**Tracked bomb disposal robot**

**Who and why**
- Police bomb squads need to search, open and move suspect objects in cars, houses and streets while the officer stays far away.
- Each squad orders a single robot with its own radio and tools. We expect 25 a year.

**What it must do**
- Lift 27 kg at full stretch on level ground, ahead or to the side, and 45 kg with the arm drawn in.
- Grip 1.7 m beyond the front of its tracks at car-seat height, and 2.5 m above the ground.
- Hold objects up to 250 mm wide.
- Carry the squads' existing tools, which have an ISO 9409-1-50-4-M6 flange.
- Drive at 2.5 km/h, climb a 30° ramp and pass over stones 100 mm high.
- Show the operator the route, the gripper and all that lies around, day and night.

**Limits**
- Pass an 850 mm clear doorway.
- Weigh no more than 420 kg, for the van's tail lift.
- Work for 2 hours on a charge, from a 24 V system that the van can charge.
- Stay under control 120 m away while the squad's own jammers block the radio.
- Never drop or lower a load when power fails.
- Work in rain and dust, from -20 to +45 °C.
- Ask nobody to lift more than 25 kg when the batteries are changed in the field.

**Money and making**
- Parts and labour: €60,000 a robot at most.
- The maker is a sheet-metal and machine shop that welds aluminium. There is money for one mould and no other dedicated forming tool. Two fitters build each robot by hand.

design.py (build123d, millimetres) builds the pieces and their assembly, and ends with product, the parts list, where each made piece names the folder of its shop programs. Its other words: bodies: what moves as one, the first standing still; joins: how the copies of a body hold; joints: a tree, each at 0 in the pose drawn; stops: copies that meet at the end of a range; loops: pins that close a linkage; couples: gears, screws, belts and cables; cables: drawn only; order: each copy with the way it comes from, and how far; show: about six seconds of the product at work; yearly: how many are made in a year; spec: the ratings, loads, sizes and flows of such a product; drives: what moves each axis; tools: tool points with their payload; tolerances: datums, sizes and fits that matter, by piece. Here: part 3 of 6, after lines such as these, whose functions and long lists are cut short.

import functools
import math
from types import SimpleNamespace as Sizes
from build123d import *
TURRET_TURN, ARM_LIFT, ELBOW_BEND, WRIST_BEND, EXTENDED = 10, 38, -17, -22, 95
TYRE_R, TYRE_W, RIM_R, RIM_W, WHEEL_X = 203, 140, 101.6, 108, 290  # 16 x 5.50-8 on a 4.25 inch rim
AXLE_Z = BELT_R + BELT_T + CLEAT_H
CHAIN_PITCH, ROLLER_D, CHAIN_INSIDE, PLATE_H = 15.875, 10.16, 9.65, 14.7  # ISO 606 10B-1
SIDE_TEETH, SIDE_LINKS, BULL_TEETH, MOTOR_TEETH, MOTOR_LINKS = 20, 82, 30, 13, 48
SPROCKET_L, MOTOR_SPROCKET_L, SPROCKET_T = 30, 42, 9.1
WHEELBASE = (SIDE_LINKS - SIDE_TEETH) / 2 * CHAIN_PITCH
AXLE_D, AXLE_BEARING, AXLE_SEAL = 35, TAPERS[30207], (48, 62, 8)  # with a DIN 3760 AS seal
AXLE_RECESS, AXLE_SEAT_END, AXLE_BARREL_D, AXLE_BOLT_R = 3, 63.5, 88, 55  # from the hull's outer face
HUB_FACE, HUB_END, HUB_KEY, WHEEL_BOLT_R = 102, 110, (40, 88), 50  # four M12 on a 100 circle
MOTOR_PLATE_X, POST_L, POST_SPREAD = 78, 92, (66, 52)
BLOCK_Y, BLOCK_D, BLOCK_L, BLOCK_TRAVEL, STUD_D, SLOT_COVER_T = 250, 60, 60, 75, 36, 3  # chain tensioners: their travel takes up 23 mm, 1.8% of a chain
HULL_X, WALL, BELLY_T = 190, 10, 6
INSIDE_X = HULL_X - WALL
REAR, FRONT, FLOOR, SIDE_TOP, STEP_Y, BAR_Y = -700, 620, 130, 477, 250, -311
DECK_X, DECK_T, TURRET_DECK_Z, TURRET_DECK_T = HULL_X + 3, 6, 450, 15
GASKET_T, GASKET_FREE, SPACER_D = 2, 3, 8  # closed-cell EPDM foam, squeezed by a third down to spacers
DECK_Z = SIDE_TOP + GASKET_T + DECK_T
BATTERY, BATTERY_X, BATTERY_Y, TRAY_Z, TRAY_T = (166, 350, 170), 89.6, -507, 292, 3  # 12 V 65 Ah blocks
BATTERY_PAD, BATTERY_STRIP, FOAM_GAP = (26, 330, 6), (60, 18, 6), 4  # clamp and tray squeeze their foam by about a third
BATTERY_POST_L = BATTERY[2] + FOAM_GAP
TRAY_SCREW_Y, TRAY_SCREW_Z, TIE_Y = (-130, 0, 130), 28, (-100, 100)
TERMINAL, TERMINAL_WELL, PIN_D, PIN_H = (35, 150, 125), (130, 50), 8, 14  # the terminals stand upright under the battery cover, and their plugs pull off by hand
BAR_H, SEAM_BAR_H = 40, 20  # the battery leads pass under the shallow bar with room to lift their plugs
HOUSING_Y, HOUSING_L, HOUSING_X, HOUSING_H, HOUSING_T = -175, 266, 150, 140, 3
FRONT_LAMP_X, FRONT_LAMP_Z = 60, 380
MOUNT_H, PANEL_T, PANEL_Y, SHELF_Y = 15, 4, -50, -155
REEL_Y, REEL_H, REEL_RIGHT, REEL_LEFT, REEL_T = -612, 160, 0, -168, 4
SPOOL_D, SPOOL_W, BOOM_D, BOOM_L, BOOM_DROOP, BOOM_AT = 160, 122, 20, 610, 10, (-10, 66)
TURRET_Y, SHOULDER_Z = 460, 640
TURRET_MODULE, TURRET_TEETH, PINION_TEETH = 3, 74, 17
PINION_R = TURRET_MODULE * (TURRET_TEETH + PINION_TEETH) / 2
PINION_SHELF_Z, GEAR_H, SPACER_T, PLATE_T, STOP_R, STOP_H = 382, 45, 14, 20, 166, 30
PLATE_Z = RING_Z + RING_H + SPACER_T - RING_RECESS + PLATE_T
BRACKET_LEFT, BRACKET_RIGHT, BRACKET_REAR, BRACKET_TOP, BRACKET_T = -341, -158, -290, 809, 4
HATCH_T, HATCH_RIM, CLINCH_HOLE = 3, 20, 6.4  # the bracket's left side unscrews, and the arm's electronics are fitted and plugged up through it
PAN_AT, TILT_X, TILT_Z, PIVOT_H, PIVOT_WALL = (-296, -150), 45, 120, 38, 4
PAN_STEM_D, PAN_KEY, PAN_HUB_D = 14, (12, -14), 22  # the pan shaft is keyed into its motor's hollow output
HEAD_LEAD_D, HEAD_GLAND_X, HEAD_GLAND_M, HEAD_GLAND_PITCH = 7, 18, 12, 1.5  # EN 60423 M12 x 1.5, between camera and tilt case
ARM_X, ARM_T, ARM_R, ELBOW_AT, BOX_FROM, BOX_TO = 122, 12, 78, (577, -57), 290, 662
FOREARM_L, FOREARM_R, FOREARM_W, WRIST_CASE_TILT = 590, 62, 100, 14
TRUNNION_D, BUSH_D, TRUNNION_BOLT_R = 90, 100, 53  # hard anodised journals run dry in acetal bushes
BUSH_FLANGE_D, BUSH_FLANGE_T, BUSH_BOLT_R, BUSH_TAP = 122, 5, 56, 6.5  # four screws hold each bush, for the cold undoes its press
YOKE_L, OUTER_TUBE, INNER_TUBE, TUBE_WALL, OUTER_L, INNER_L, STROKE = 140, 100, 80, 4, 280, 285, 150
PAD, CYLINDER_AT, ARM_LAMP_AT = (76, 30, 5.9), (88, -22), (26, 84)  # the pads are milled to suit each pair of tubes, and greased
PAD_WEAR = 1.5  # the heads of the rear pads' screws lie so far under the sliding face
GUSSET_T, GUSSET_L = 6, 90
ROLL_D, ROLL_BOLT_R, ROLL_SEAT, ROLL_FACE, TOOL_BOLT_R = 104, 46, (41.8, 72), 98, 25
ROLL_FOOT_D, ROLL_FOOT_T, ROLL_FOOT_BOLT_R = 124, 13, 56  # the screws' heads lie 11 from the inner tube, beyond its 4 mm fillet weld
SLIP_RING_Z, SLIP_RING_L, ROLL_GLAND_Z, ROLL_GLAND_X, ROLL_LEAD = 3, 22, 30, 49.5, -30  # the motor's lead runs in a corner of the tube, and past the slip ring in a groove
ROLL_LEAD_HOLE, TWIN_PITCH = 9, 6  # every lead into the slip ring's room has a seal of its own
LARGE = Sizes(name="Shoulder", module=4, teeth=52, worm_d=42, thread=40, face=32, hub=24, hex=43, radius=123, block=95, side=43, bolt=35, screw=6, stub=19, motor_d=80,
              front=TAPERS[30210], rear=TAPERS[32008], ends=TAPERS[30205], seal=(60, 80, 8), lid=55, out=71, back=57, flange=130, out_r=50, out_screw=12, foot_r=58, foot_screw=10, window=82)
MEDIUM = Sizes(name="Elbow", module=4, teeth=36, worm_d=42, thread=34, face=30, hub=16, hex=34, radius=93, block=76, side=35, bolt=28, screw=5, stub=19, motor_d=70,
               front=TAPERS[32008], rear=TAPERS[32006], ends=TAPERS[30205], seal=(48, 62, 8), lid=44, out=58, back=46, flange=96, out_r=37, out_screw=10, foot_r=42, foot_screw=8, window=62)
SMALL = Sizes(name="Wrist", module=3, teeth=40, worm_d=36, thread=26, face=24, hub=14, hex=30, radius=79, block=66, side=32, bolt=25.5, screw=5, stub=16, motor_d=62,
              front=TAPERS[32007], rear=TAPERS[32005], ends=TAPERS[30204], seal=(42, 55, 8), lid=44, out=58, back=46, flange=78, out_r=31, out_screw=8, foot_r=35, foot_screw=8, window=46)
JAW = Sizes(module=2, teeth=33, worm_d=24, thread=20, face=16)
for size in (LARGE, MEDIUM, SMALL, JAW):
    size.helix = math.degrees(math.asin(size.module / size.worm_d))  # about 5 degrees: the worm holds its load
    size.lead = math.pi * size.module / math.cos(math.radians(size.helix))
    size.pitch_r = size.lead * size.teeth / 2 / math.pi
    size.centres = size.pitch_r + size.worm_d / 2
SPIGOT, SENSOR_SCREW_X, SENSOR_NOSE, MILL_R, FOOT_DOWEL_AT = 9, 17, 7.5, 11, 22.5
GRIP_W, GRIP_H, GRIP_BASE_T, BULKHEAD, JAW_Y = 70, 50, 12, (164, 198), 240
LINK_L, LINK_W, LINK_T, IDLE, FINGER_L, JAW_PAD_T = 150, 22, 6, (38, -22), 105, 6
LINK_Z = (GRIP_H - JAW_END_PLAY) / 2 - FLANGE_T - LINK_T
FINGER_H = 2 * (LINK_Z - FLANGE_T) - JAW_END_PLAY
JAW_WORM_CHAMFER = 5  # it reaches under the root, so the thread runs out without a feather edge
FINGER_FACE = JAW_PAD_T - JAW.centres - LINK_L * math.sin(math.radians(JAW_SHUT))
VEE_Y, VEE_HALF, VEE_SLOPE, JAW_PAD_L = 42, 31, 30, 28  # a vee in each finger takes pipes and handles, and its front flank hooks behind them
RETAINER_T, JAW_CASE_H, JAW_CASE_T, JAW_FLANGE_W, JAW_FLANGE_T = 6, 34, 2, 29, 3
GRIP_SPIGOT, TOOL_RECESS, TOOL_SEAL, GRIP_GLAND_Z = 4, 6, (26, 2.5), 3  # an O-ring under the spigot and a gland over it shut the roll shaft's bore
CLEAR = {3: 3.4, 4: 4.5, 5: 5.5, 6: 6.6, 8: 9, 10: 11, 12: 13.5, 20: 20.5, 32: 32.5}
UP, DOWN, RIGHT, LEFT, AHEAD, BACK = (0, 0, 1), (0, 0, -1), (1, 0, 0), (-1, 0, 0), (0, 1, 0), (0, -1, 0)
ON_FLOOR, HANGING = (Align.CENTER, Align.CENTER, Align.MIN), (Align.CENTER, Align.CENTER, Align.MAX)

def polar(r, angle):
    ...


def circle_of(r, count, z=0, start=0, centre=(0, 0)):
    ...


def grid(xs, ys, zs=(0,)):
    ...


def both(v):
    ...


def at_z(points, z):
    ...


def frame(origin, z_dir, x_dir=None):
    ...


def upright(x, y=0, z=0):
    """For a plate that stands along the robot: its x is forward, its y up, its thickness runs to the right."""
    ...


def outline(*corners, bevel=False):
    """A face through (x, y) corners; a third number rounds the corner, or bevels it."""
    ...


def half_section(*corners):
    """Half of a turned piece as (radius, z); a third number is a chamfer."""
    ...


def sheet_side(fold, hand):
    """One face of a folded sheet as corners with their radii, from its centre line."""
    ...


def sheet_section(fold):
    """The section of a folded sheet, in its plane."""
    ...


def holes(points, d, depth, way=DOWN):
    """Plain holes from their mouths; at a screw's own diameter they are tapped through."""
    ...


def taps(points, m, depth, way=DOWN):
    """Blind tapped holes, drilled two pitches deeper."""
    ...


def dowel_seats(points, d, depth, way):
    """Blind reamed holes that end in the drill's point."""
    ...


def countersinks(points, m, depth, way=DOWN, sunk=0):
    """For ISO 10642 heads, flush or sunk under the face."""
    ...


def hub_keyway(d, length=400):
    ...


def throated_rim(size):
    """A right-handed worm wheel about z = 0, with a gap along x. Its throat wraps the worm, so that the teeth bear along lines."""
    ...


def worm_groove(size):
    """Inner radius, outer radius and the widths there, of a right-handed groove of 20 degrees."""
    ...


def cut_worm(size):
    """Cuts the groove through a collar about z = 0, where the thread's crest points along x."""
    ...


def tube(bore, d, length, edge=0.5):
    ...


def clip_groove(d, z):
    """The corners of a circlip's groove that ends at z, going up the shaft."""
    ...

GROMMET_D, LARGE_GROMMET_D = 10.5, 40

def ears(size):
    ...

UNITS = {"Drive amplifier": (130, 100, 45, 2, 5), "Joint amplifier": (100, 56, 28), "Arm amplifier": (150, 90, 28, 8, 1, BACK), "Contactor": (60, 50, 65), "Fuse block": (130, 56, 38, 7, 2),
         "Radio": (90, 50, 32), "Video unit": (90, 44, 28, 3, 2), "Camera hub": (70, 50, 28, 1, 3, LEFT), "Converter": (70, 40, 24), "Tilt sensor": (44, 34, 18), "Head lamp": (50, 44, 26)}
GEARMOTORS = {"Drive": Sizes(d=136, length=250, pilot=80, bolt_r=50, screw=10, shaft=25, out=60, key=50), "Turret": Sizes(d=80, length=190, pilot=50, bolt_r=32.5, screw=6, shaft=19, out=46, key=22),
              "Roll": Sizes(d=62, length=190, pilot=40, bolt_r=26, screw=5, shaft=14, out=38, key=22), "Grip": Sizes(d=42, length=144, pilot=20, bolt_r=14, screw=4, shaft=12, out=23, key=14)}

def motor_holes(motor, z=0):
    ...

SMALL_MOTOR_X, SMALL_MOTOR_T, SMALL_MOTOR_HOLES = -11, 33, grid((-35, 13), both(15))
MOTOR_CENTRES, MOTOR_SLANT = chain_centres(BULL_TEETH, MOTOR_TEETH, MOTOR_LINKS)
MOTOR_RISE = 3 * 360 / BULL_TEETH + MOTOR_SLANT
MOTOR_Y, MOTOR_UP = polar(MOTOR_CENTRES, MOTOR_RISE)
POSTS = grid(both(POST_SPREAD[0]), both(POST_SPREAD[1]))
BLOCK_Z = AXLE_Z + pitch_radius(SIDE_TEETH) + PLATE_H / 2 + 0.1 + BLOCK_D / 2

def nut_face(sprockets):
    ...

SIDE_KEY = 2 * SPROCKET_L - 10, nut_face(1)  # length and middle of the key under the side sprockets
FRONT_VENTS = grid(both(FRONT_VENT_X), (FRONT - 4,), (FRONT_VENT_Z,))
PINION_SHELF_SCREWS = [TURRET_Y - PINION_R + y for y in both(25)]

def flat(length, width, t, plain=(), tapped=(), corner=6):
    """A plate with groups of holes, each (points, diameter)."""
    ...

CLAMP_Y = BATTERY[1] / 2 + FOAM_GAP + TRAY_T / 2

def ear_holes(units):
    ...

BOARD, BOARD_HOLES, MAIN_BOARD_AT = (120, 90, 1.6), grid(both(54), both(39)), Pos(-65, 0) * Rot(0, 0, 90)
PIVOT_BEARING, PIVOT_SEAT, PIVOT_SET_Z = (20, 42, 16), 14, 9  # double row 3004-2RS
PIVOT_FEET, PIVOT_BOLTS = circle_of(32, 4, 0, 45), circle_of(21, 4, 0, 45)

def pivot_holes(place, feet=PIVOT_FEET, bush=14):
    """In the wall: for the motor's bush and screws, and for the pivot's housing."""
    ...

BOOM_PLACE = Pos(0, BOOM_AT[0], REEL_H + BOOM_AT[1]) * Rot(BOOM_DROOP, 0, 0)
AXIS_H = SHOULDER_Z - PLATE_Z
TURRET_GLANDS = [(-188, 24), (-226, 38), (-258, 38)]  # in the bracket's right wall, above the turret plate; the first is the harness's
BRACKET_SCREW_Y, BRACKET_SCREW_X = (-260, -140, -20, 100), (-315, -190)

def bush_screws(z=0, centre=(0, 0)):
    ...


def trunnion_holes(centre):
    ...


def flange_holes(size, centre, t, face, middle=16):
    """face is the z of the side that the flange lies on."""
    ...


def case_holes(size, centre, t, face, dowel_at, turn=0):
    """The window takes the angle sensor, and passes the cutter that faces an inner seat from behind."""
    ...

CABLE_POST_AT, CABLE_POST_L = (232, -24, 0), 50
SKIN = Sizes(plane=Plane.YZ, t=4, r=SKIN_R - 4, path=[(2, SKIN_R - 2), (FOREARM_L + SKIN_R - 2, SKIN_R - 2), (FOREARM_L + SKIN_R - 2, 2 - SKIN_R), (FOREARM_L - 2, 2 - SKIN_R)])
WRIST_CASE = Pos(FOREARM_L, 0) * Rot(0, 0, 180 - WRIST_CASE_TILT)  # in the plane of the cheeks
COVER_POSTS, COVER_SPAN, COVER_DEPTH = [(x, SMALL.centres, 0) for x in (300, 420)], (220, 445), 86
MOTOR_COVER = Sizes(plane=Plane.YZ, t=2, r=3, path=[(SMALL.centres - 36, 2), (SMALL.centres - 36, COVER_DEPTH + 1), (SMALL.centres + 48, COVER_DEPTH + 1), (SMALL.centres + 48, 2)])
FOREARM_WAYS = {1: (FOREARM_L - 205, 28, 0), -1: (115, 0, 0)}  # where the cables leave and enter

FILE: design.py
def forearm_cheek(hand):
    with BuildPart() as piece:
        with BuildSketch():
            with Locations((FOREARM_L / 2, 0)):
                SlotCenterToCenter(FOREARM_L, 2 * FOREARM_R)
        extrude(amount=WALL)
        holes([FOREARM_WAYS[hand]], LARGE_GROMMET_D, WALL, UP)
        if hand > 0:
            flange_holes(MEDIUM, (0, 0), WALL, WALL)
            case_holes(SMALL, (FOREARM_L, 0), WALL, WALL, FOOT_DOWEL_AT, -WRIST_CASE_TILT)
            holes([(WRIST_CASE * Pos(p)).position for p in COVER_POSTS], 6, WALL, UP)
        else:
            holes(grid((0, FOREARM_L), (0,)), BUSH_D, WALL, UP)
            taps(bush_screws() + bush_screws(0, (FOREARM_L, 0)), 4, BUSH_TAP, UP)
    return piece.part


def make_right_forearm_cheek():
    return forearm_cheek(1)


def make_left_forearm_cheek():
    return forearm_cheek(-1)


def make_forearm_skin():
    """One straight and one rolled end; two of them close the forearm."""
    with BuildPart() as piece:
        extrude(sheet_section(SKIN), FOREARM_W / 2 - WALL, both=True)
    return piece.part


def make_wrist_motor_cover():
    with BuildPart() as piece:
        extrude(Pos(COVER_SPAN[0], 0, 0) * sheet_section(MOTOR_COVER), COVER_SPAN[1] - COVER_SPAN[0], dir=RIGHT)
        holes(at_z(COVER_POSTS, COVER_DEPTH), CLEAR[6], MOTOR_COVER.t, UP)
    return piece.part


def make_cover_post():
    return tube(7, 12, COVER_DEPTH, 0)


# ======== Wrist: z runs along the telescope, y is up and x to the left
CYLINDER_SCREWS = [(CYLINDER_AT[0], CYLINDER_AT[1] + y, 0) for y in (-8, 54)]
PAD_SCREWS = grid(both(24), (0,))
TUBE_SIDES = [Rot(0, 0, 90 * k) for k in range(4)]
FRONT_PAD_Z, REAR_PAD_Z = OUTER_L - 2 - PAD[1] / 2, 2 + PAD[1] / 2
CYLINDER_COVER = Sizes(plane=Plane.XY, t=2, r=3, path=[(26, OUTER_TUBE / 2 + 1), (115, OUTER_TUBE / 2 + 1), (115, -48)])
CYLINDER_COVER_SCREWS = grid((36,), (OUTER_TUBE / 2,), (50, 220))
CYLINDER_REACH = INNER_L + 3 + EXTENDED
WRIST_CLIP_AT = (125, 18, 0)
SLIP_RING_SET = (*polar(ROLL_D / 2, -45), ROLL_FOOT_T + 5), (*polar(-1, -45), 0)  # the set screw that holds its stator: where, and which way


def yoke_plate(hand):
    with BuildPart() as piece:
        extrude(outline((-65, -67, 64), (YOKE_L + ARM_T + 4, -60, 3), (YOKE_L + ARM_T + 4, 60, 3), (-65, 67, 64)), ARM_T)
        if hand > 0:
            flange_holes(SMALL, (0, 0), ARM_T, 0, SMALL.window)
            holes([WRIST_CLIP_AT], 6, ARM_T, UP)
        else:
            trunnion_holes((0, 0))
    return piece.part


def make_right_yoke_plate():
    return yoke_plate(1)


def make_left_yoke_plate():
    return yoke_plate(-1)


def make_yoke_bridge():
    with BuildPart() as piece:
        with BuildSketch():
            Rectangle(2 * ARM_X, 116)
            RectangleRounded(60, 60, 10, mode=Mode.SUBTRACT)
        extrude(amount=-ARM_T)
        holes(CYLINDER_SCREWS, CLEAR[6], ARM_T)
    return piece.part


def make_yoke_gusset():
    """Two of them take the wrist's torque from the tube to the driven plate, past the bridge."""
    width = ARM_X - OUTER_TUBE / 2
    with BuildPart() as piece:
        extrude(outline((0, 0, 5), (width, 0), (width, 10), (8, GUSSET_L), (0, GUSSET_L), bevel=True), GUSSET_T)
    return piece.part


def square_tube(across, length, pad_z, pad_hole, tapped=()):
    with BuildPart() as piece:
        with BuildSketch():
            Rectangle(across, across)
            Rectangle(across - 2 * TUBE_WALL, across - 2 * TUBE_WALL, mode=Mode.SUBTRACT)
        extrude(amount=length)
        for side in TUBE_SIDES:
            holes([(side * Pos(p[0], across / 2, pad_z)).position for p in PAD_SCREWS], pad_hole, TUBE_WALL, -Plane(side).y_dir)
        if tapped:
            holes(tapped, 4, TUBE_WALL, BACK)
    return piece.part


def make_outer_tube():
    return square_tube(OUTER_TUBE, OUTER_L, FRONT_PAD_Z, CLEAR[4], CYLINDER_COVER_SCREWS)


def make_inner_tube():
    return square_tube(INNER_TUBE, INNER_L, REAR_PAD_Z, 4)


def make_front_pad():
    return flat(*PAD, [(PAD_SCREWS, 5)], corner=3)


def make_insert():
    with BuildPart() as piece:
        revolve(half_section((2, 0), (2.5, 0), (2.5, -4), (2, -4)), axis=Axis.Z)
    return piece.part


def make_rear_pad():
    with BuildPart() as piece:
        add(flat(*PAD, corner=3))
        countersinks(at_z(PAD_SCREWS, PAD[2]), 4, PAD[2], sunk=PAD_WEAR)
    return piece.part


def make_cylinder():
    """Electric cylinder with its motor beside the tube."""
    with BuildPart() as piece:
        extrude(outline((-22, -22, 6), (22, -22, 6), (22, 69, 6), (-22, 69, 6)), 45)
        Cylinder(18, INNER_L - 20, align=ON_FLOOR)
        with Locations((0, 46, 0)):
            Cylinder(21, 160, align=ON_FLOOR)
        holes([(0, 0, 46)], 20.1, INNER_L, UP)
        holes([(0, y - CYLINDER_AT[1], 0) for _, y, _ in CYLINDER_SCREWS], 6, 16, UP)
    return piece.part


def make_cylinder_rod():
    with BuildPart() as piece:
        revolve(half_section((0, 46 + EXTENDED), (10, 46 + EXTENDED), (10, CYLINDER_REACH, 0.5), (0, CYLINDER_REACH)), axis=Axis.Z)
        holes([(0, 0, CYLINDER_REACH)], 8, 18)
    return piece.part


def make_cylinder_cover():
    with BuildPart() as piece:
        extrude(Pos(0, 0, 12) * sheet_section(CYLINDER_COVER), OUTER_L - 38, dir=UP)
        holes(CYLINDER_COVER_SCREWS, CLEAR[4], CYLINDER_COVER.t, AHEAD)
    return piece.part


def make_roll_plate():
    """Closes the inner tube; its front is z = 0."""
    motor, (x, y), half, top = GEARMOTORS["Roll"], CYLINDER_AT, ROLL_FOOT_D / 2 + 3, ARM_LAMP_AT[1] + 22
    with BuildPart() as piece:
        extrude(outline((-half, -half, 50), (-half, top, 36), (half, top, 36), (half, y + 30, 10), (x + 17, y + 17, 14), (x + 17, y - 17, 14), (40, -half, 50)), ARM_T, dir=DOWN)
        holes([(0, 0, 0)], motor.pilot, ARM_T)
        countersinks(circle_of(motor.bolt_r, 4), motor.screw, ARM_T)
        holes(circle_of(ROLL_FOOT_BOLT_R, 4), CLEAR[6], ARM_T)
        holes([(x, y, 0)], CLEAR[8], ARM_T)
        holes(grid(both(ARM_LAMP_AT[0]), ARM_LAMP_AT[1:]), 20, ARM_T)
        holes([(ROLL_LEAD, ROLL_LEAD, 0)], ROLL_LEAD_HOLE, ARM_T)
    return piece.part


def make_lead_seal():
    return tube(6, ROLL_LEAD_HOLE + 0.8, ARM_T - 2)


def make_roll_housing():
    with BuildPart() as piece:
        revolve(half_section((36, 0, 0.5), (ROLL_FOOT_D / 2, 0, 0.5), (ROLL_FOOT_D / 2, ROLL_FOOT_T, 0.5), (ROLL_D / 2, ROLL_FOOT_T), (ROLL_D / 2, ROLL_SEAT[1], 0.5),
                             (40, ROLL_SEAT[1], 0.5), (40, ROLL_SEAT[0]), (36, ROLL_SEAT[0])), axis=Axis.Z)
        holes(circle_of(ROLL_FOOT_BOLT_R, 4), 6, ROLL_FOOT_T, UP)
        taps(circle_of(ROLL_BOLT_R, 4, ROLL_SEAT[1], 45), 5, 14)
        for hand in (-1, 1):  # glands open into the room between slip ring and bearing
            holes([(hand * ROLL_D / 2, 0, ROLL_GLAND_Z)], 30, ROLL_D / 2 - ROLL_GLAND_X, (-hand, 0, 0))
            holes([(hand * ROLL_D / 2, 0, ROLL_GLAND_Z)], 20, 20, (-hand, 0, 0))
        holes([(ROLL_LEAD + 1, ROLL_LEAD + 1, 0)], 14, ROLL_SEAT[0] - 3, UP)
        holes([SLIP_RING_SET[0]], 5, 20, SLIP_RING_SET[1])
    return piece.part


def make_roll_ring():
    with BuildPart() as piece:
        revolve(half_section((AXLE_SEAL[1] / 2, 0), (ROLL_D / 2, 0, 0.5), (ROLL_D / 2, 8, 1.5), (AXLE_SEAL[1] / 2, 8, 0.5)), axis=Axis.Z)
        holes(circle_of(ROLL_BOLT_R, 4, 0, 45), CLEAR[5], 8, UP)
    return piece.part


def make_roll_shaft():
    """Ends in a tool flange, ISO 9409-1-50-4-M6."""
    bore, land = GEARMOTORS["Roll"].shaft, AXLE_SEAL[0] / 2
    with BuildPart() as piece:
        revolve(half_section((bore / 2, 2), (14.98, 2, 0.5), (14.98, SLIP_RING_Z + SLIP_RING_L), (20, SLIP_RING_Z + SLIP_RING_L, 0.8), *clip_groove(40, ROLL_SEAT[0]), (20, ROLL_SEAT[1]), (land, ROLL_SEAT[1], 0.8), (land, ROLL_FACE - 16), (31.5, ROLL_FACE - 16, 0.5),
                             (31.5, ROLL_FACE, 0.5), (15.75, ROLL_FACE, 0.5), (15.75, ROLL_FACE - TOOL_RECESS), (bore / 2, ROLL_FACE - TOOL_RECESS)), axis=Axis.Z)
        hub_keyway(bore)
        taps(circle_of(TOOL_BOLT_R, 4, ROLL_FACE, 45), 6, 10)
        holes([(TOOL_BOLT_R, 0, ROLL_FACE)], 6, 8)
        holes([(0, 20, 33)], 8, 20, BACK)  # from the slip ring into the bore
    return piece.part


# ======== Gripper: y runs from the tool flange, x across the jaws
GRIP_PLATE_SCREWS = grid(both(28), (GRIP_BASE_T / 2, BULKHEAD[0] + 7, BULKHEAD[1] - 7))
GRIP_COVER_SCREWS = [(GRIP_BASE_T / 2, 7), (BULKHEAD[0] + 17, -16), (BULKHEAD[0] + 17, 16)]
JAW_PIVOTS = [(hand * (JAW.centres + x), JAW_Y + y, 0) for hand in (-1, 1) for x, y in ((0, 0), IDLE)]
JAW_DOWELS, JAW_SEAT, RETAINER_SCREWS = grid((0,), both(19)), BULKHEAD[1] - BULKHEAD[0] - PIVOT_BEARING[2], grid(both(19), both(21))
JAW_CASE_SCREWS = grid(both(10), both(21))
JAW_HUB_R, JAW_ROOM = 26, JAW.pitch_r + 1.5 * JAW.module + 0.6
JAW_CASE_FROM = 30  # the jaw case and its caps are drawn from a point so far ahead of the tool flange
JAW_CASE_REAR, JAW_CASE_Y = BULKHEAD[1] - JAW_CASE_FROM, JAW_Y - JAW_CASE_FROM
VEE_DEPTH = VEE_HALF * math.tan(math.radians(VEE_SLOPE))
JAW_CAP_SCREWS = grid((JAW.centres,), (JAW_CASE_Y + JAW_ROOM + 5,), both(8))


def grip_block_taps(start, length):
    """For the plates and the side covers, in a block that begins at start along the gripper; z runs along it."""
    for hand in (-1, 1):
        taps([(x, hand * GRIP_H / 2, y - start) for x, y, _ in GRIP_PLATE_SCREWS if 0 < y - start < length], 5, 9, (0, -hand, 0))
        taps([(hand * GRIP_W / 2, z, y - start) for y, z in GRIP_COVER_SCREWS if 0 < y - start < length], 3, 5.5, (-hand, 0, 0))


def make_grip_base():
    with BuildPart() as piece:
        Box(GRIP_W, GRIP_H, GRIP_BASE_T, align=ON_FLOOR)
        Cylinder(15.72, GRIP_SPIGOT, align=HANGING)
        holes([(0, 0, GRIP_BASE_T)], 20, GRIP_BASE_T - GRIP_GLAND_Z)  # for the gland and its socket spanner
        holes([(0, 0, GRIP_GLAND_Z)], 8, GRIP_GLAND_Z + GRIP_SPIGOT)
        holes(circle_of(TOOL_BOLT_R, 4, 0, 45), CLEAR[6], GRIP_BASE_T, UP)
        holes([(TOOL_BOLT_R, 0, 0)], 6, 3.5, UP)
        grip_block_taps(0, GRIP_BASE_T)
        for hand in (-1, 1):  # dowels carry the payload's moment into the plates
            dowel_seats([(0, hand * GRIP_H / 2, GRIP_BASE_T / 2)], 6, 7, (0, -hand, 0))
    return piece.part


def make_tool_seal():
    bore, cord = TOOL_SEAL
    with BuildPart() as piece:
        Torus((bore + cord) / 2, cord / 2)
    return piece.part


def make_grip_bulkhead():
    motor, length = GEARMOTORS["Grip"], BULKHEAD[1] - BULKHEAD[0]
    with BuildPart() as piece:
        Box(GRIP_W, GRIP_H, length, align=ON_FLOOR)
        holes([(0, 0, length)], PIVOT_BEARING[1], PIVOT_BEARING[2])
        holes([(0, 0, length)], 36, length - 6)
        holes([(0, 0, length)], motor.pilot, length)  # H7, in line with the bearing's seat: it centres the motor on the worm
        holes(motor_holes(motor), CLEAR[motor.screw], 6, UP)
        taps(at_z(RETAINER_SCREWS, length), 4, 12)
        grip_block_taps(BULKHEAD[0], length)
    return piece.part


def make_grip_retainer():
    """Takes the worm's thrust, 5.4 kN at the peak, straight to the heads of its screws. The jaw case hangs on it by screws of its own."""
    return flat(GRIP_W - 14, GRIP_H, RETAINER_T, [([(0, 0)], 35), (RETAINER_SCREWS, CLEAR[4])], [(JAW_CASE_SCREWS, 3)], corner=2)


def make_grip_plate():
    half = [(GRIP_W / 2 + 2, 0, 3), (GRIP_W / 2 + 2, 50, 30), (JAW.centres + IDLE[0] + 16, JAW_Y - 50, 20), (JAW.centres + IDLE[0] + 16, JAW_Y - 12, 14), (JAW.centres + 8, JAW_Y + 26, 14)]
    with BuildPart() as piece:
        with BuildSketch():
            add(outline(*half, *[(-x, y, r) for x, y, r in half[::-1]]))
            with Locations((0, 72)):
                SlotOverall(90, 26, rotation=90, mode=Mode.SUBTRACT)
        extrude(amount=LINK_T)
        holes(GRIP_PLATE_SCREWS, CLEAR[5], LINK_T, UP)
        holes(JAW_PIVOTS, 12, LINK_T, UP)
        holes([(0, GRIP_BASE_T / 2, 0)], 6, LINK_T, UP)
    return piece.part


def make_grip_cover():
    return flat(BULKHEAD[1], GRIP_H - 1, 2, [([(y - BULKHEAD[1] / 2, z) for y, z in GRIP_COVER_SCREWS], CLEAR[3])], corner=2)


def make_jaw_worm():
    root, tip = worm_groove(JAW)[:2]
    face, bore = BULKHEAD[0] - JAW_Y, GEARMOTORS["Grip"].shaft
    seat, end = face + JAW_SEAT, BULKHEAD[1] - JAW_Y
    with BuildPart() as piece:
        revolve(half_section((0, face + 7), (10, face + 7, 0.5), *clip_groove(20, seat), (10, end), (13, end), (13, end + 5), (root - 0.5, end + 5), (root - 0.5, -JAW.thread),
                             (tip, -JAW.thread, JAW_WORM_CHAMFER), (tip, JAW.thread, JAW_WORM_CHAMFER), (0, JAW.thread)), axis=Axis.Z)
        cut_worm(JAW)
        holes([(0, 0, face + 7)], bore, 22, UP)
        with Locations((0, 0, face + 7)):
            hub_keyway(bore, 2 * 17)
        holes([(10, 0, face + 25)], 5, 10, LEFT)  # the slotting tool runs out here
    return piece.part


def make_jaw_wheel():
    with BuildPart() as piece:
        add(throated_rim(JAW))
        Cylinder(JAW_HUB_R, 2 * LINK_Z)
        holes([(0, 0, LINK_Z)], 10, 2 * LINK_Z)
        holes(at_z(JAW_DOWELS, LINK_Z), 6, 2 * LINK_Z)
    return piece.part


def jaw_shell(body):
    """The greased room round the worm and its two wheels, between the links, within an outline."""
    wheels = grid(both(JAW.centres), (JAW_CASE_Y,))
    with BuildPart() as piece:
        extrude(body, JAW_CASE_H / 2, both=True)
        holes(at_z(wheels, JAW_CASE_H / 2 - JAW_CASE_T), 2 * JAW_ROOM, JAW_CASE_H - 2 * JAW_CASE_T)
        holes(at_z(wheels, JAW_CASE_H / 2), 2 * JAW_HUB_R + 0.8, JAW_CASE_H)
        holes([(0, JAW_CASE_REAR, 0)], JAW_CASE_H - 2 * JAW_CASE_T, JAW_CASE_Y + JAW.thread + 2 - JAW_CASE_REAR, AHEAD)
    return piece.part


def make_jaw_case():
    rear, heel, front = JAW_CASE_REAR + RETAINER_T, JAW_CASE_REAR + 2, JAW_CASE_Y + JAW_ROOM + 10
    half = [(GRIP_W / 2 - 6, rear), (GRIP_W / 2 - 6, heel), (JAW.centres, heel), (JAW.centres, front), (JAW.centres - 14, front, 6), (10, front - 14, 10)]
    with BuildPart() as piece:
        add(jaw_shell(outline(*half, *[(-c[0], *c[1:]) for c in half[::-1]])))
        with Locations(frame((0, rear, 0), AHEAD, RIGHT)):
            Box(JAW_FLANGE_W, GRIP_H - 0.6, JAW_FLANGE_T, align=ON_FLOOR)
            holes([(0, 0, 0)], JAW_CASE_H - 2 * JAW_CASE_T, JAW_FLANGE_T, UP)
            holes(JAW_CASE_SCREWS, CLEAR[3], JAW_FLANGE_T, UP)
        for hand in (-1, 1):
            holes([(hand * x, y, z) for x, y, z in JAW_CAP_SCREWS], 2.3, 10, (-hand, 0, 0))
    return piece.part


def make_jaw_cap():
    r = JAW_ROOM + 1.8
    with BuildPart() as piece:
        add(jaw_shell(outline((JAW.centres, JAW_CASE_Y - r), (JAW.centres + r, JAW_CASE_Y - r, r - 0.1), (JAW.centres + r, JAW_CASE_Y + r, r - 0.1), (JAW.centres, JAW_CASE_Y + r))))
        with Locations((JAW.centres + 1.5, JAW_CASE_Y + JAW_ROOM + 5.5, 0)):
            Box(3, 9, JAW_CASE_H)
        holes(JAW_CAP_SCREWS, CLEAR[3], 3, RIGHT)
    return piece.part


def make_tapping_screw():
    with BuildPart() as piece:
        revolve(half_section((0, -9.5), (1.45, -9.5, 0.5), (1.45, 0), (2.8, 0), (2.8, 2.2, 0.8), (0, 2.2)), axis=Axis.Z)
    return piece.part


def link(tail):
    with BuildPart() as piece:
        with BuildSketch():
            with Locations((0, (LINK_L - tail) / 2)):
                SlotCenterToCenter(LINK_L + tail, LINK_W, rotation=90)
        extrude(amount=LINK_T)
        holes(grid((0,), (0, LINK_L)), 10, LINK_T, UP)
        if tail:
            holes(JAW_DOWELS, 6, LINK_T, UP)
    return piece.part


def make_drive_link():
    return link(JAW_DOWELS[1][1])


def make_idle_link():
    return link(0)


def make_finger():
    x, y = IDLE
    with BuildPart() as piece:
        extrude(outline((FINGER_FACE, -9, 8), (x + 4, y - 16, 11), (x + 16, y + 4, 11), (26, VEE_Y, 30), (FINGER_FACE + 9, FINGER_L, 3), (FINGER_FACE, FINGER_L),
                        (FINGER_FACE, VEE_Y + VEE_HALF), (FINGER_FACE + VEE_DEPTH, VEE_Y, 6.5), (FINGER_FACE, VEE_Y - VEE_HALF)), FINGER_H / 2, both=True)
        holes([(0, 0, FINGER_H / 2), (x, y, FINGER_H / 2)], 12, FINGER_H)
    return piece.part


def jaw_pad_places():
    """At the finger's tip, and on both flanks of its vee."""
    flanks = [Pos(FINGER_FACE + VEE_DEPTH, VEE_Y) * Rot(0, 0, end * VEE_SLOPE) * Pos(0, end * (JAW_PAD_L / 2 + 5)) for end in (-1, 1)]
    return [place * frame((0, 0, 0), LEFT, AHEAD) for place in (Pos(FINGER_FACE, FINGER_L - 1 - JAW_PAD_L / 2), *flanks)]


def make_jaw_pad():
    return flat(JAW_PAD_L, FINGER_H - 2, JAW_PAD_T, corner=3)


# ======== Camera bracket; z = 0 is the turret plate's top
BRACKET_H, NOSE_R, LID_CUT = BRACKET_TOP - PLATE_Z, LARGE.radius + 7, LARGE.radius + 0.5
BRACKET = Sizes(plane=Plane.YZ, t=BRACKET_T, r=6, path=[(BRACKET_REAR - 2, 2 - PLATE_T), (BRACKET_REAR - 2, BRACKET_H - 2), (-70, BRACKET_H - 2), (NOSE_R, AXIS_H + 86, NOSE_R - 4), (NOSE_R, 0)])
PAN_DRIVE = frame((*PAN_AT, BRACKET_H), UP, AHEAD)


def make_bracket_wrap():
    with BuildPart() as piece:
        extrude(Pos(BRACKET_LEFT, 0, 0) * sheet_section(BRACKET), BRACKET_RIGHT - BRACKET_LEFT, dir=RIGHT)
        pivot_holes(PAN_DRIVE, bush=PAN_HUB_D + 1)
        holes(grid(BRACKET_SCREW_X, (BRACKET_REAR,), (-PLATE_T / 2,)), CLEAR[5], BRACKET_T, BACK)
    return piece.part


def hatch_corners(inset):
    """So far inside the wrap, and above the turret plate."""
    rear, top, ridge, nose, front = sheet_side(Sizes(path=BRACKET.path, r=10, t=BRACKET_T + 2 * inset), -1)
    return (rear[0], inset, 10), top, ridge, (*nose[:2], nose[2] - inset), (front[0], inset, 10)


def hatch_screws(z=0):
    (rear, low, _), (_, top, _), (ridge, _, _), _, (front, _, _) = hatch_corners(HATCH_RIM / 2)
    nose = [(x, AXIS_H + y) for x, y in (polar(front, 0), polar(front - 1, 62))]
    return at_z([(rear + (front - rear) * k / 3, low) for k in range(4)] + [(rear, (low + top) / 2)] + [(rear + (ridge - rear) * k / 2, top) for k in range(3)] + nose, z)


def make_left_bracket_wall():
    outside = sheet_side(BRACKET, 1)
    with BuildPart() as piece:
        with BuildSketch():
            add(outline(*outside[:-1], (outside[-1][0], outside[0][1])))
            add(outline(*hatch_corners(HATCH_RIM)), mode=Mode.SUBTRACT)
        extrude(amount=BRACKET_T)
        holes(hatch_screws(), CLINCH_HOLE, BRACKET_T, UP)
        holes(grid(BRACKET_SCREW_Y, (-PLATE_T / 2,)), CLEAR[5], BRACKET_T, UP)
    return piece.part


def make_clinch_nut():
    with BuildPart() as piece:
        revolve(half_section((2.5, -0.9), (CLINCH_HOLE / 2, -0.9), (CLINCH_HOLE / 2, 0), (4.35, 0), (4.35, 2), (2.5, 2)), axis=Axis.Z)
    return piece.part


def make_hatch_gasket():
    with BuildPart() as piece:
        with BuildSketch():
            add(outline(*hatch_corners(0)))
            add(outline(*hatch_corners(HATCH_RIM)), mode=Mode.SUBTRACT)
        extrude(amount=GASKET_FREE)
        holes(hatch_screws(), SPACER_D, GASKET_FREE, UP)
    return piece.part


def make_bracket_hatch():
    with BuildPart() as piece:
        extrude(outline(*hatch_corners(0)), HATCH_T)
        holes(hatch_screws(), CLEAR[5], HATCH_T, UP)
    return piece.part


def make_right_bracket_wall():
    """Comes down over the shoulder case's lid, onto the sill."""
    outside = sheet_side(BRACKET, 1)
    with BuildPart() as piece:
        with BuildSketch():
            add(outline((outside[0][0], 0), *outside[1:]))
            with Locations((0, AXIS_H)):
                Circle(LID_CUT, mode=Mode.SUBTRACT)
            add(outline((-LID_CUT, 0), (2 * LID_CUT, 0), (2 * LID_CUT, AXIS_H), (-LID_CUT, AXIS_H)), mode=Mode.SUBTRACT)
        extrude(amount=BRACKET_T)
        holes(at_z(TURRET_GLANDS[:1], 0), CLEAR[32], BRACKET_T, UP)
        holes(at_z(TURRET_GLANDS[1:], 0), CLEAR[20], BRACKET_T, UP)
    return piece.part


# ======== Camera head: x is forward and y up from the tilt axis, z runs to the right
TILT_DEPTH, TILT_FOOT, HEAD_BASE_T, CAMERA_DEPTH, LID_T = 44, 12, 6, 92, 3
TILT_LID_SCREWS = grid(both(38), (HEAD_BASE_T - TILT_Z + 24, -40, 24))
TILT_FEET = grid(both(24), (HEAD_BASE_T - TILT_Z,), (12, 32))
CAMERA_SHAPE = [(88, -55, 8), (88, 55, 8), (-68, 55, 12), (-105, 18, 12), (-105, -18, 12), (-68, -55, 12)]
CAMERA_LID_SCREWS = [(70, -51, 0), (70, 51, 0), (0, -51, 0), (0, 51, 0), (-60, -51, 0), (-60, 51, 0), (-101, 0, 0)]
WINDOW_D, WINDOW_Z, ZOOM_SCREWS, LAMP_AT = 54, -58, grid((-5, 55), (0,)), frame((-20, 55, -56), AHEAD, RIGHT)
TILT_DRIVE, TILT_WAYS, CAMERA_WAY = frame((0, 0, 0), DOWN, AHEAD), [(42, -70, 24), (-42, -10, 24)], (-62, 0, 0)  # ways for the cables


def make_head_base():
    with BuildPart() as piece:
        extrude(outline((-30, -30, 29), (TILT_X - 4, -42, 20), (TILT_X + TILT_DEPTH, -42, 3), (TILT_X + TILT_DEPTH, 42, 3), (TILT_X - 4, 42, 20), (-30, 30, 29)), HEAD_BASE_T)
        holes(PIVOT_BOLTS, CLEAR[5], HEAD_BASE_T, UP)
        holes([(HEAD_GLAND_X, 0, 0)], HEAD_GLAND_M, HEAD_BASE_T, UP)
        countersinks([(TILT_X + z, x, 0) for x, _, z in TILT_FEET], 5, HEAD_BASE_T, UP)
    return piece.part

def make_tilt_case():
    foot = HEAD_BASE_T - TILT_Z
    with BuildPart() as piece:
        extrude(outline((-42, foot, 3), (42, foot, 3), (42, 44, 14), (-42, 44, 14)), TILT_DEPTH)
        extrude(Pos(0, 0, PIVOT_WALL) * outline((-34, foot + TILT_FOOT, 9), (34, foot + TILT_FOOT, 9), (34, 38, 9), (-34, 38, 9)), TILT_DEPTH, mode=Mode.SUBTRACT)
        pivot_holes(TILT_DRIVE)
        taps(at_z(TILT_LID_SCREWS, TILT_DEPTH), 3, 7)
        holes(TILT_FEET, 5, TILT_FOOT, AHEAD)
        for x, y, z in TILT_WAYS:
            holes([(x, y, z)], GROMMET_D, 8, (-x, 0, 0))
    return piece.part


def make_tilt_lid():
    with BuildPart() as piece:
        extrude(outline((-42, HEAD_BASE_T - TILT_Z, 3), (42, HEAD_BASE_T - TILT_Z, 3), (42, 44, 14), (-42, 44, 14)), LID_T)
        holes(TILT_LID_SCREWS, CLEAR[3], LID_T, UP)
    return piece.part


def make_camera_case():
    with BuildPart() as piece:
        extrude(outline(*CAMERA_SHAPE), CAMERA_DEPTH, dir=DOWN)
        extrude(Pos(0, 0, -6) * outline((80, -47, 12), (80, 47, 12), (-64.7, 47, 12), (-97, 14.7, 12), (-97, -14.7, 12), (-64.7, -47, 12)), CAMERA_DEPTH, dir=DOWN, mode=Mode.SUBTRACT)
        holes(PIVOT_BOLTS, CLEAR[5], 6)
        holes([CAMERA_WAY], GROMMET_D, 6)
        holes([(CAMERA_SHAPE[0][0], 0, WINDOW_Z)], WINDOW_D, 4, LEFT)
        holes([(CAMERA_SHAPE[0][0], 0, WINDOW_Z)], WINDOW_D - 8, 8, LEFT)
        taps(at_z(CAMERA_LID_SCREWS, -CAMERA_DEPTH), 3, 7, UP)
        holes([(LAMP_AT * Pos(x, y, 0)).position for x, y, _ in ears(UNITS["Head lamp"])], 4, 8, BACK)
        holes([LAMP_AT.position], 4.5, 8, BACK)  # the lamp's lead
    return piece.part


def make_camera_lid():
    with BuildPart() as piece:
        extrude(outline(*CAMERA_SHAPE), LID_T)
        holes(CAMERA_LID_SCREWS, CLEAR[3], LID_T, UP)
        holes(ZOOM_SCREWS, CLEAR[4], LID_T, UP)
    return piece.part


def make_zoom_camera():
    axis = CAMERA_DEPTH + WINDOW_Z
    with BuildPart() as piece:
        with Locations((20, 0, 0)):
            Box(90, 52, axis + 26, align=ON_FLOOR)
        with Locations(frame((65, 0, axis), RIGHT)):
            Cylinder(21, 12, align=ON_FLOOR)
        holes(ZOOM_SCREWS, 4, 8, UP)
    return piece.part


def make_window():
    with BuildPart() as piece:
        Cylinder(WINDOW_D / 2 - 0.1, 3, align=ON_FLOOR)
    return piece.part


def make_magnet():
    """An angle sensor's is magnetised across its diameter, and the spool's along their axes, north and south out in turn."""
    with BuildPart() as piece:
        Cylinder(3, 3, align=ON_FLOOR)
    return piece.part


# ======== Where each copy stands, what it moves with, and the order of assembly
class Layout:
    """Places and ways are given in the frame of the link that is being built."""

    def __init__(self):
        self.places, self.bodies, self.joins, self.steps = {}, {"hull": []}, [], [[]]
        self.on("hull", Location())

    def on(self, body, place):
        self.body, self.frame = body, place

    def world(self, way):
        return [round(v, 6) for v in (Location((0, 0, 0), self.frame.orientation) * Pos(way)).position]

    def copy(self, piece, place, body=None):
        self.places.setdefault(piece, []).append(self.frame * place)
        name = f"{piece}-{len(self.places[piece])}"
        self.bodies.setdefault(body or self.body, []).append(name)
        return name

    def step(self, names, way, travel, **words):
        if isinstance(way, str):
            words["in_place"] = way
        elif isinstance(way, list):
            words["path"] = [self.world(move) for move in way]
        elif way is not None:
            words.update({"from": self.world(way), "travel": travel})
        self.steps[-1].append({"put": names, **words})
        return names

    def fit(self, piece, places=Location(), way=None, travel=120, body=None, **words):
        names = self.step([self.copy(piece, p, body) for p in (places if isinstance(places, list) else [places])], way, travel, **words)
        return names if isinstance(places, list) else names[0]

    def unit(self, fixed, moving, place, body, way=None, travel=120, turn=0):
        """The fixed and the moving part of a bought unit."""
        return self.step([self.copy(fixed, place), self.copy(moving, place * Rot(0, 0, turn), body)], way, travel)

    def screws(self, kind, m, length, points, way=DOWN, body=None, path=None):
        return self.fit(f"{kind} screw M{m}x{length}", [frame(p, -Vector(way)) for p in points], path or tuple(-Vector(way)), length + 12, body)

    def panel(self, piece, points, way, wall=0, nut="Panel nut"):
        """Units on threaded stems: through a wall with a nut behind it, or screwed into a thick one."""
        names = self.fit(piece, [frame(p, way) for p in points], way, 60)
        if wall:
            self.fit(nut, [frame(Vector(p) - Vector(way) * wall, -Vector(way)) for p in points], tuple(-Vector(way)), 35)
        return names

    def grommet(self, wall, point, way, piece="Grommet"):
        self.join("press", wall, self.fit(piece, frame(point, way), way, 15))

    def dowels(self, seat, d, points, way):
        """Twice as long as thick, and driven half way into the seat."""
        self.join("press", seat, *self.fit(f"{'Pull dowel' if d > 6 else 'Dowel'} {d}x{2 * d}", [frame(Vector(p) - Vector(way) * d, way) for p in points], way, 3 * d))

    def units(self, units, place):
        for name, spot in units:
            self.fit(name, place * spot, tuple(Plane(place).z_dir), 80)
        self.screws("Cap", 4, 8, [(place * Pos(p)).position for p in ear_holes(units)], tuple(-Plane(place).z_dir))

    def board(self, piece, place):
        way = tuple(Plane(place).z_dir)
        self.fit("Standoff", [place * Pos(p) for p in BOARD_HOLES], way, 30)
        self.fit(piece, place * Pos(0, 0, 15), way, 60)
        self.screws("Cap", 3, 6, [(place * Pos(p)).position for p in at_z(BOARD_HOLES, 15 + BOARD[2])], -Vector(way))

    def aside(self):
        self.steps.append([])

    def bring(self, name, way, travel=300):
        steps = self.steps.pop()
        self.steps[-1].append({"group": name, "steps": steps})
        self.step(["@" + name], way, travel)

    def join(self, how, one, *others):
        self.joins += [[one, other, how] for other in others]


robot, JOINTS, COUPLES, DRIVES, LOOPS, STOPS = Layout(), [], [], [], [], []
FLIP = Rot(180, 0, 0)


def joint(name, on, place, axis=UP, kind="hinge", **words):
    way = Location((0, 0, 0), place.orientation) * Pos(axis)
    JOINTS.append({"name": name, "type": kind, "on": on, "moves": name, "at": [round(v, 4) for v in place.position], "axis": [round(v, 6) for v in way.position], **words})


def drive(name, by, rated, peak, speed, brake=True):
    DRIVES.append({"joint": name, "by": by, "rated": rated, "peak": peak, "speed": speed, "brake": brake})


def taper(name, place, body, way):
    return robot.unit(f"{name} cup", f"{name} cone", place, body, way, 90)


def fit_hull():
    right = robot.fit("Right hull side", upright(INSIDE_X))
    belly = robot.fit("Belly", Location(), LEFT, 50)
    inner = [robot.fit(piece, frame((0, y, SIDE_TOP - height / 2), AHEAD, RIGHT), LEFT, 400) for piece, y, height in (("Seam bar", BAR_Y - WALL / 2, SEAM_BAR_H), ("Cross bar", STEP_Y - WALL, BAR_H))]
    deck = robot.fit("Turret deck", Pos(0, TURRET_Y, TURRET_DECK_Z - TURRET_DECK_T), UP, 60)
    left = robot.fit("Left hull side", upright(-HULL_X), LEFT, 50)
    for side in (right, left):  # MIG fillets
        robot.join("weld", side, belly, deck, *inner)
    robot.join("weld", deck, belly, inner[1])
    for piece, x in (("Fixed camera", FRONT_LAMP_X), ("Intercom", 0), ("Lamp", -FRONT_LAMP_X)):
        robot.panel(piece, [(x, FRONT - 4, FRONT_LAMP_Z)], AHEAD, BELLY_T)
    robot.panel("Vent", FRONT_VENTS, AHEAD, BELLY_T, "Large panel nut")


SIDES = {"right": Location(), "left": Rot(0, 0, 180)}
WHEELS = {"right": ("right drive", "right front wheel", "right rear wheel"), "left": ("left drive", "left rear wheel", "left front wheel")}
AXLE_YS, SPROCKETS = (0, WHEELBASE, -WHEELBASE), {}


def axle_frame(side, y):
    return SIDES[side] * frame((HULL_X, y, AXLE_Z), RIGHT, UP)


def chain_plane(slot):
    return nut_face(slot + 1) + SPROCKET_T / 2


def fit_axle(side, k):
    body, slots = WHEELS[side][k], 2 if k else 3
    way_in = lambda z: [(0, 0, -HULL_X - z - 10), *([(0, (AXLE_YS[k] - math.copysign(TURRET_Y, AXLE_YS[k])), 0)] if k else []), (400, 0, 0)]  # down through the open deck
    robot.on("hull", axle_frame(side, AXLE_YS[k]))
    joint(body, "hull", robot.frame, DOWN if side == "right" else UP)
    robot.aside()
    housing = robot.fit("Axle housing")
    robot.join("press", housing, robot.fit("Seal 48", Pos(0, 0, 64), UP, 20))
    taper("Axle bearing", Pos(0, 0, AXLE_SEAT_END) * FLIP, body, DOWN)
    robot.fit("Axle sleeve", Pos(0, 0, AXLE_BEARING[2] - AXLE_RECESS), DOWN, 70, body)
    taper("Axle bearing", Pos(0, 0, -AXLE_RECESS), body, DOWN)
    robot.bring(f"{body} housing", UP, 40)
    robot.screws("Button", 8, 25, circle_of(AXLE_BOLT_R, 6, -WALL, 30), UP, path=way_in(-WALL))
    robot.on(body, robot.frame)
    robot.aside()
    shaft = robot.fit("End axle" if k else "Centre axle")
    robot.fit(f"Key 10x8x{HUB_KEY[0]}", Pos(0, 0, HUB_KEY[1]), RIGHT, 20)
    robot.fit("Hub", Location(), DOWN, 240)
    robot.bring(f"{body} axle", UP, 220)
    robot.fit("Cone ring", Pos(0, 0, nut_face(0)), way_in(nut_face(0)))
    length, middle = SIDE_KEY
    robot.fit(f"Key 10x8x{length}", Pos(0, 0, middle), [(6, 0, 0), *way_in(middle)])
    for slot in range(slots):
        if k and slot != k - 1:
            robot.fit("Slotted sleeve", Pos(0, 0, nut_face(slot + 1)), way_in(nut_face(slot + 1)))
        else:
            SPROCKETS[side, k, slot] = robot.fit("Bull sprocket" if slot == 2 else "Side sprocket", Pos(0, 0, chain_plane(slot)), way_in(chain_plane(slot)))
    if not k:
        robot.join("glue", shaft, SPROCKETS[side, k, 2])  # retaining compound fills the hexagon's play
    robot.fit("Axle nut", Pos(0, 0, nut_face(slots)) * FLIP, way_in(nut_face(slots)))


def fit_turret_drive():
    motor = GEARMOTORS["Turret"]
    turn = 90 - (TURRET_TURN + 90 + 180 / TURRET_TEETH) % (360 / TURRET_TEETH) * TURRET_TEETH / PINION_TEETH  # a tooth stands in the gear's gap
    robot.on("hull", Pos(0, TURRET_Y - PINION_R, PINION_SHELF_Z))
    joint("turret pinion", "hull", robot.frame)
    robot.aside()
    robot.fit("Pinion shelf")
    by = robot.unit("Turret motor", "Turret motor shaft", Location(), "turret pinion", DOWN, 60, turn)
    robot.screws("Countersunk", motor.screw, 20, motor_holes(motor, WALL))
    pinion = robot.fit("Turret pinion", Pos(0, 0, WALL + 1) * Rot(0, 0, turn), UP, 50, "turret pinion")
    robot.screws("Set", 5, 8, [(*polar(motor.shaft / 2 + 8, turn + 90), WALL + 6)], (*polar(-1, turn + 90), 0), "turret pinion")
    robot.bring("turret drive", [(0, -150, 0), (0, 0, 350)])
    for hand in (-1, 1):
        robot.screws("Button", 5, 20, [(hand * HULL_X, y - TURRET_Y + PINION_R, WALL / 2) for y in PINION_SHELF_SCREWS], (-hand, 0, 0))
    drive("turret", by, 250, 450, 10)
    COUPLES.append({"follows": "turret pinion", "drive": "turret", "ratio": -TURRET_TEETH / PINION_TEETH, "between": [pinion, "Turret gear-1"]})


def fit_tray(piece, mounts, units, place, posts=()):
    robot.on("hull", place)
    robot.fit("Rubber mount", [Pos(p) for p in mounts], UP, 30)
    robot.aside()
    robot.fit(piece, Pos(0, 0, MOUNT_H))
    robot.units(units, Pos(0, 0, MOUNT_H + PANEL_T))
    for x, y, z in at_z(posts, MOUNT_H + PANEL_T):
        robot.fit("Cable post", Pos(x, y, z), UP, 20)
        robot.fit("Lead clip", Pos(x, y, z + CABLE_POST_L), UP, 30)
        robot.screws("Button", 6, 12, [(x, y, z + CABLE_POST_L + 2)])
    robot.bring(piece.lower(), UP, 380)
    robot.screws("Cap", 5, 10, at_z(mounts, MOUNT_H + PANEL_T))


def fit_side_chains(side):
    for k in (1, 2):
        y = math.copysign(BLOCK_Y, AXLE_YS[k])
        robot.on("hull", SIDES[side] * frame((INSIDE_X, y, BLOCK_Z), LEFT, UP))
        robot.aside()
        robot.fit("Block stud", Pos(0, 0, SLOT_COVER_T))
        robot.fit("Chain block", Pos(0, 0, SLOT_COVER_T), DOWN, BLOCK_L + 5)
        robot.fit("Slot cover", Location(), DOWN, 10)
        robot.bring(f"{WHEELS[side][k]} tensioner", [(0, 0, 100), (0, -y / 2, 0), (350, 0, 0)])
        robot.fit("Washer M12", Pos(0, 0, -WALL) * FLIP, DOWN, 10)
        robot.screws("Hexagon", 12, 35, [(0, 0, -WALL - 2.5)], UP)
    for k, turn in ((1, -90), (2, 90)):
        robot.on("hull", axle_frame(side, 0))
        belt = robot.fit("Side chain", Pos(0, 0, chain_plane(k - 1)) * Rot(0, 0, turn), "wound")
        COUPLES.append({"follows": WHEELS[side][k], "drive": WHEELS[side][0], "between": [SPROCKETS[side, k, k - 1], SPROCKETS[side, 0, k - 1]], "belt": belt})


def fit_drive(side):
    motor, centre, body = GEARMOTORS["Drive"], WHEELS[side][0], f"{side} motor"
    robot.on("hull", SIDES[side] * upright(MOTOR_PLATE_X, MOTOR_Y, AXLE_Z + MOTOR_UP))
    joint(body, "hull", robot.frame, DOWN if side == "right" else UP)
    run = MOTOR_CENTRES * math.cos(math.radians(MOTOR_SLANT)) / CHAIN_PITCH
    turn = MOTOR_RISE + 90 - MOTOR_SLANT - (math.ceil(run) - run) * 360 / MOTOR_TEETH
    teeth = Pos(0, 0, HULL_X + chain_plane(2) - MOTOR_PLATE_X) * Rot(0, 0, turn)
    robot.aside()
    robot.fit("Motor plate")
    drive(centre, robot.unit("Drive motor", "Drive motor shaft", Location(), body, DOWN, 70, turn), 300, 450, 231)  # a turn on the spot, on dry asphalt and laden, takes 295
    robot.screws("Countersunk", motor.screw, 25, motor_holes(motor, WALL))
    small = robot.fit("Motor sprocket", teeth, UP, 50, body)
    robot.screws("Set", 6, 10, [(teeth * Pos(0, motor.shaft / 2 + 10, 16)).position], tuple(-Plane(teeth).y_dir), body)
    robot.fit("Motor post", [Pos(p) for p in at_z(POSTS, WALL)], UP, 30)
    robot.screws("Cap", 10, 25, POSTS, UP)
    robot.bring(f"{side} drive unit", [(-35, 0, 0), (0, 250, 0)])
    robot.screws("Button", 10, 25, at_z(POSTS, HULL_X - MOTOR_PLATE_X))
    robot.on("hull", axle_frame(side, 0))
    belt = robot.fit("Motor chain", Pos(0, 0, chain_plane(2)) * Rot(0, 0, MOTOR_RISE - 90), "wound")
    COUPLES.append({"follows": body, "drive": centre, "between": [small, SPROCKETS[side, 0, 2]], "belt": belt})


def fit_batteries():
    robot.on("hull", Pos(0, BATTERY_Y, TRAY_Z))
    robot.aside()
    tray = robot.fit("Battery tray")
    for hand in (-1, 1):
        robot.join("glue", tray, *robot.fit("Battery strip", [frame((hand * (INSIDE_X - TRAY_T), y, TRAY_SCREW_Z), (-hand, 0, 0), AHEAD) for y in both(65)], (-hand, 0, 0), 20))
    robot.fit("Battery post", [Pos(0, y, TRAY_T) for y in TIE_Y], UP, 20)
    robot.screws("Button", 6, 12, grid((0,), TIE_Y), UP)
    robot.bring("battery tray", UP, 200)
    for hand in (-1, 1):
        robot.screws("Button", 6, 12, grid((hand * (INSIDE_X - TRAY_T),), TRAY_SCREW_Y, (TRAY_SCREW_Z,)), (hand, 0, 0))
    batteries = robot.fit("Battery", [Pos(x, 0, TRAY_T) for x in both(BATTERY_X)], UP, 200)
    robot.aside()
    top = TRAY_T + BATTERY_POST_L
    clamp = robot.fit("Battery clamp", Pos(0, 0, top))
    robot.join("glue", clamp, *robot.fit("Battery pad", [Pos(x, 0, top - BATTERY_PAD[2]) for x in both(21)], DOWN, 30))
    robot.join("glue", clamp, *robot.fit("Battery strip", [frame((0, end * (CLAMP_Y - TRAY_T / 2), top - 16), (0, -end, 0), RIGHT) for end in (-1, 1)], DOWN, 30))
    robot.bring("battery clamp", UP, 30)
    robot.screws("Button", 6, 12, grid((0,), TIE_Y, (top + TRAY_T,)))
    for battery, middle in zip(batteries, both(BATTERY_X)):
        robot.join("press", battery, *robot.fit("Battery plug", [Pos(middle + x, TERMINAL[1], TRAY_T + TERMINAL[2]) for x in both(TERMINAL[0])], UP, 60))  # their sprung contacts grip the pins


def fit_wheels(side):
    tyres = []
    for body, y in zip(WHEELS[side], AXLE_YS):
        robot.on(body, axle_frame(side, y))
        tyres.append(robot.unit("Rim", "Tyre", Pos(0, 0, WHEEL_X - HULL_X), body, UP, 130)[1])
        robot.screws("Hexagon", 12, 16, circle_of(WHEEL_BOLT_R, 4, HUB_FACE + 4, 45))
    robot.on("hull", SIDES[side])
    cord = robot.fit("Track cord", upright(WHEEL_X, 0, AXLE_Z), "wound")
    track = robot.fit("Track", upright(WHEEL_X, 0, AXLE_Z), "wound")
    robot.join("overmould", track, cord)
    COUPLES.append({"follows": WHEELS[side][1], "drive": WHEELS[side][2], "between": tyres[1:], "belt": track})


HEAD_RATING = 3.5, 4.2, 48


def fit_pivot_bearing(name, shaft, stem=0):
    outer, inner = robot.unit("Pivot bearing outer", "Pivot bearing inner", Pos(0, 0, PIVOT_SEAT), name, DOWN, 40 + stem)
    robot.join("snap", shaft, robot.fit("Circlip 20", Pos(0, 0, PIVOT_SEAT), DOWN, 20 + stem, name))
    robot.join("glue", robot.fit("Pivot housing", Location(), DOWN, 40 + stem), outer)  # retaining compound: a press in aluminium lets go in the sun


def fit_pivot(name, on, place, motor, rating=HEAD_RATING, **words):
    """On a wall that is there; returns the frame of the flange."""
    robot.on(on, place)
    joint(name, on, place, **words)
    by = robot.unit(motor, f"{motor} shaft", Pos(0, 0, -PIVOT_WALL), name, DOWN, 18)
    robot.screws("Countersunk", 4, 10, SMALL_MOTOR_HOLES)
    robot.aside()
    fit_pivot_bearing(name, robot.fit("Pivot shaft", body=name))
    robot.bring(f"{name} pivot", UP, 30)
    robot.screws("Set", 4, 6, [(9, 0, PIVOT_SET_Z)], LEFT, name)
    robot.screws("Cap", 4, 10, at_z(PIVOT_FEET, 6))
    drive(name, by, *rating, brake=False)
    return place * Pos(0, 0, PIVOT_H)


REEL, REEL_FAR = Pos(REEL_RIGHT, REEL_Y, DECK_Z), Pos(REEL_LEFT, REEL_Y, DECK_Z)
BOOM = REEL_FAR * Pos(-REEL_T, 0, 0) * BOOM_PLACE
BOOM_TUBE = BOOM * frame((-24, 10, 0), BACK, RIGHT)
COLLAR_AT = 0.7 * BOOM_L
HOUSING_Z = DECK_Z + GASKET_T
HOUSING_AT = Pos(0, HOUSING_Y, HOUSING_Z)
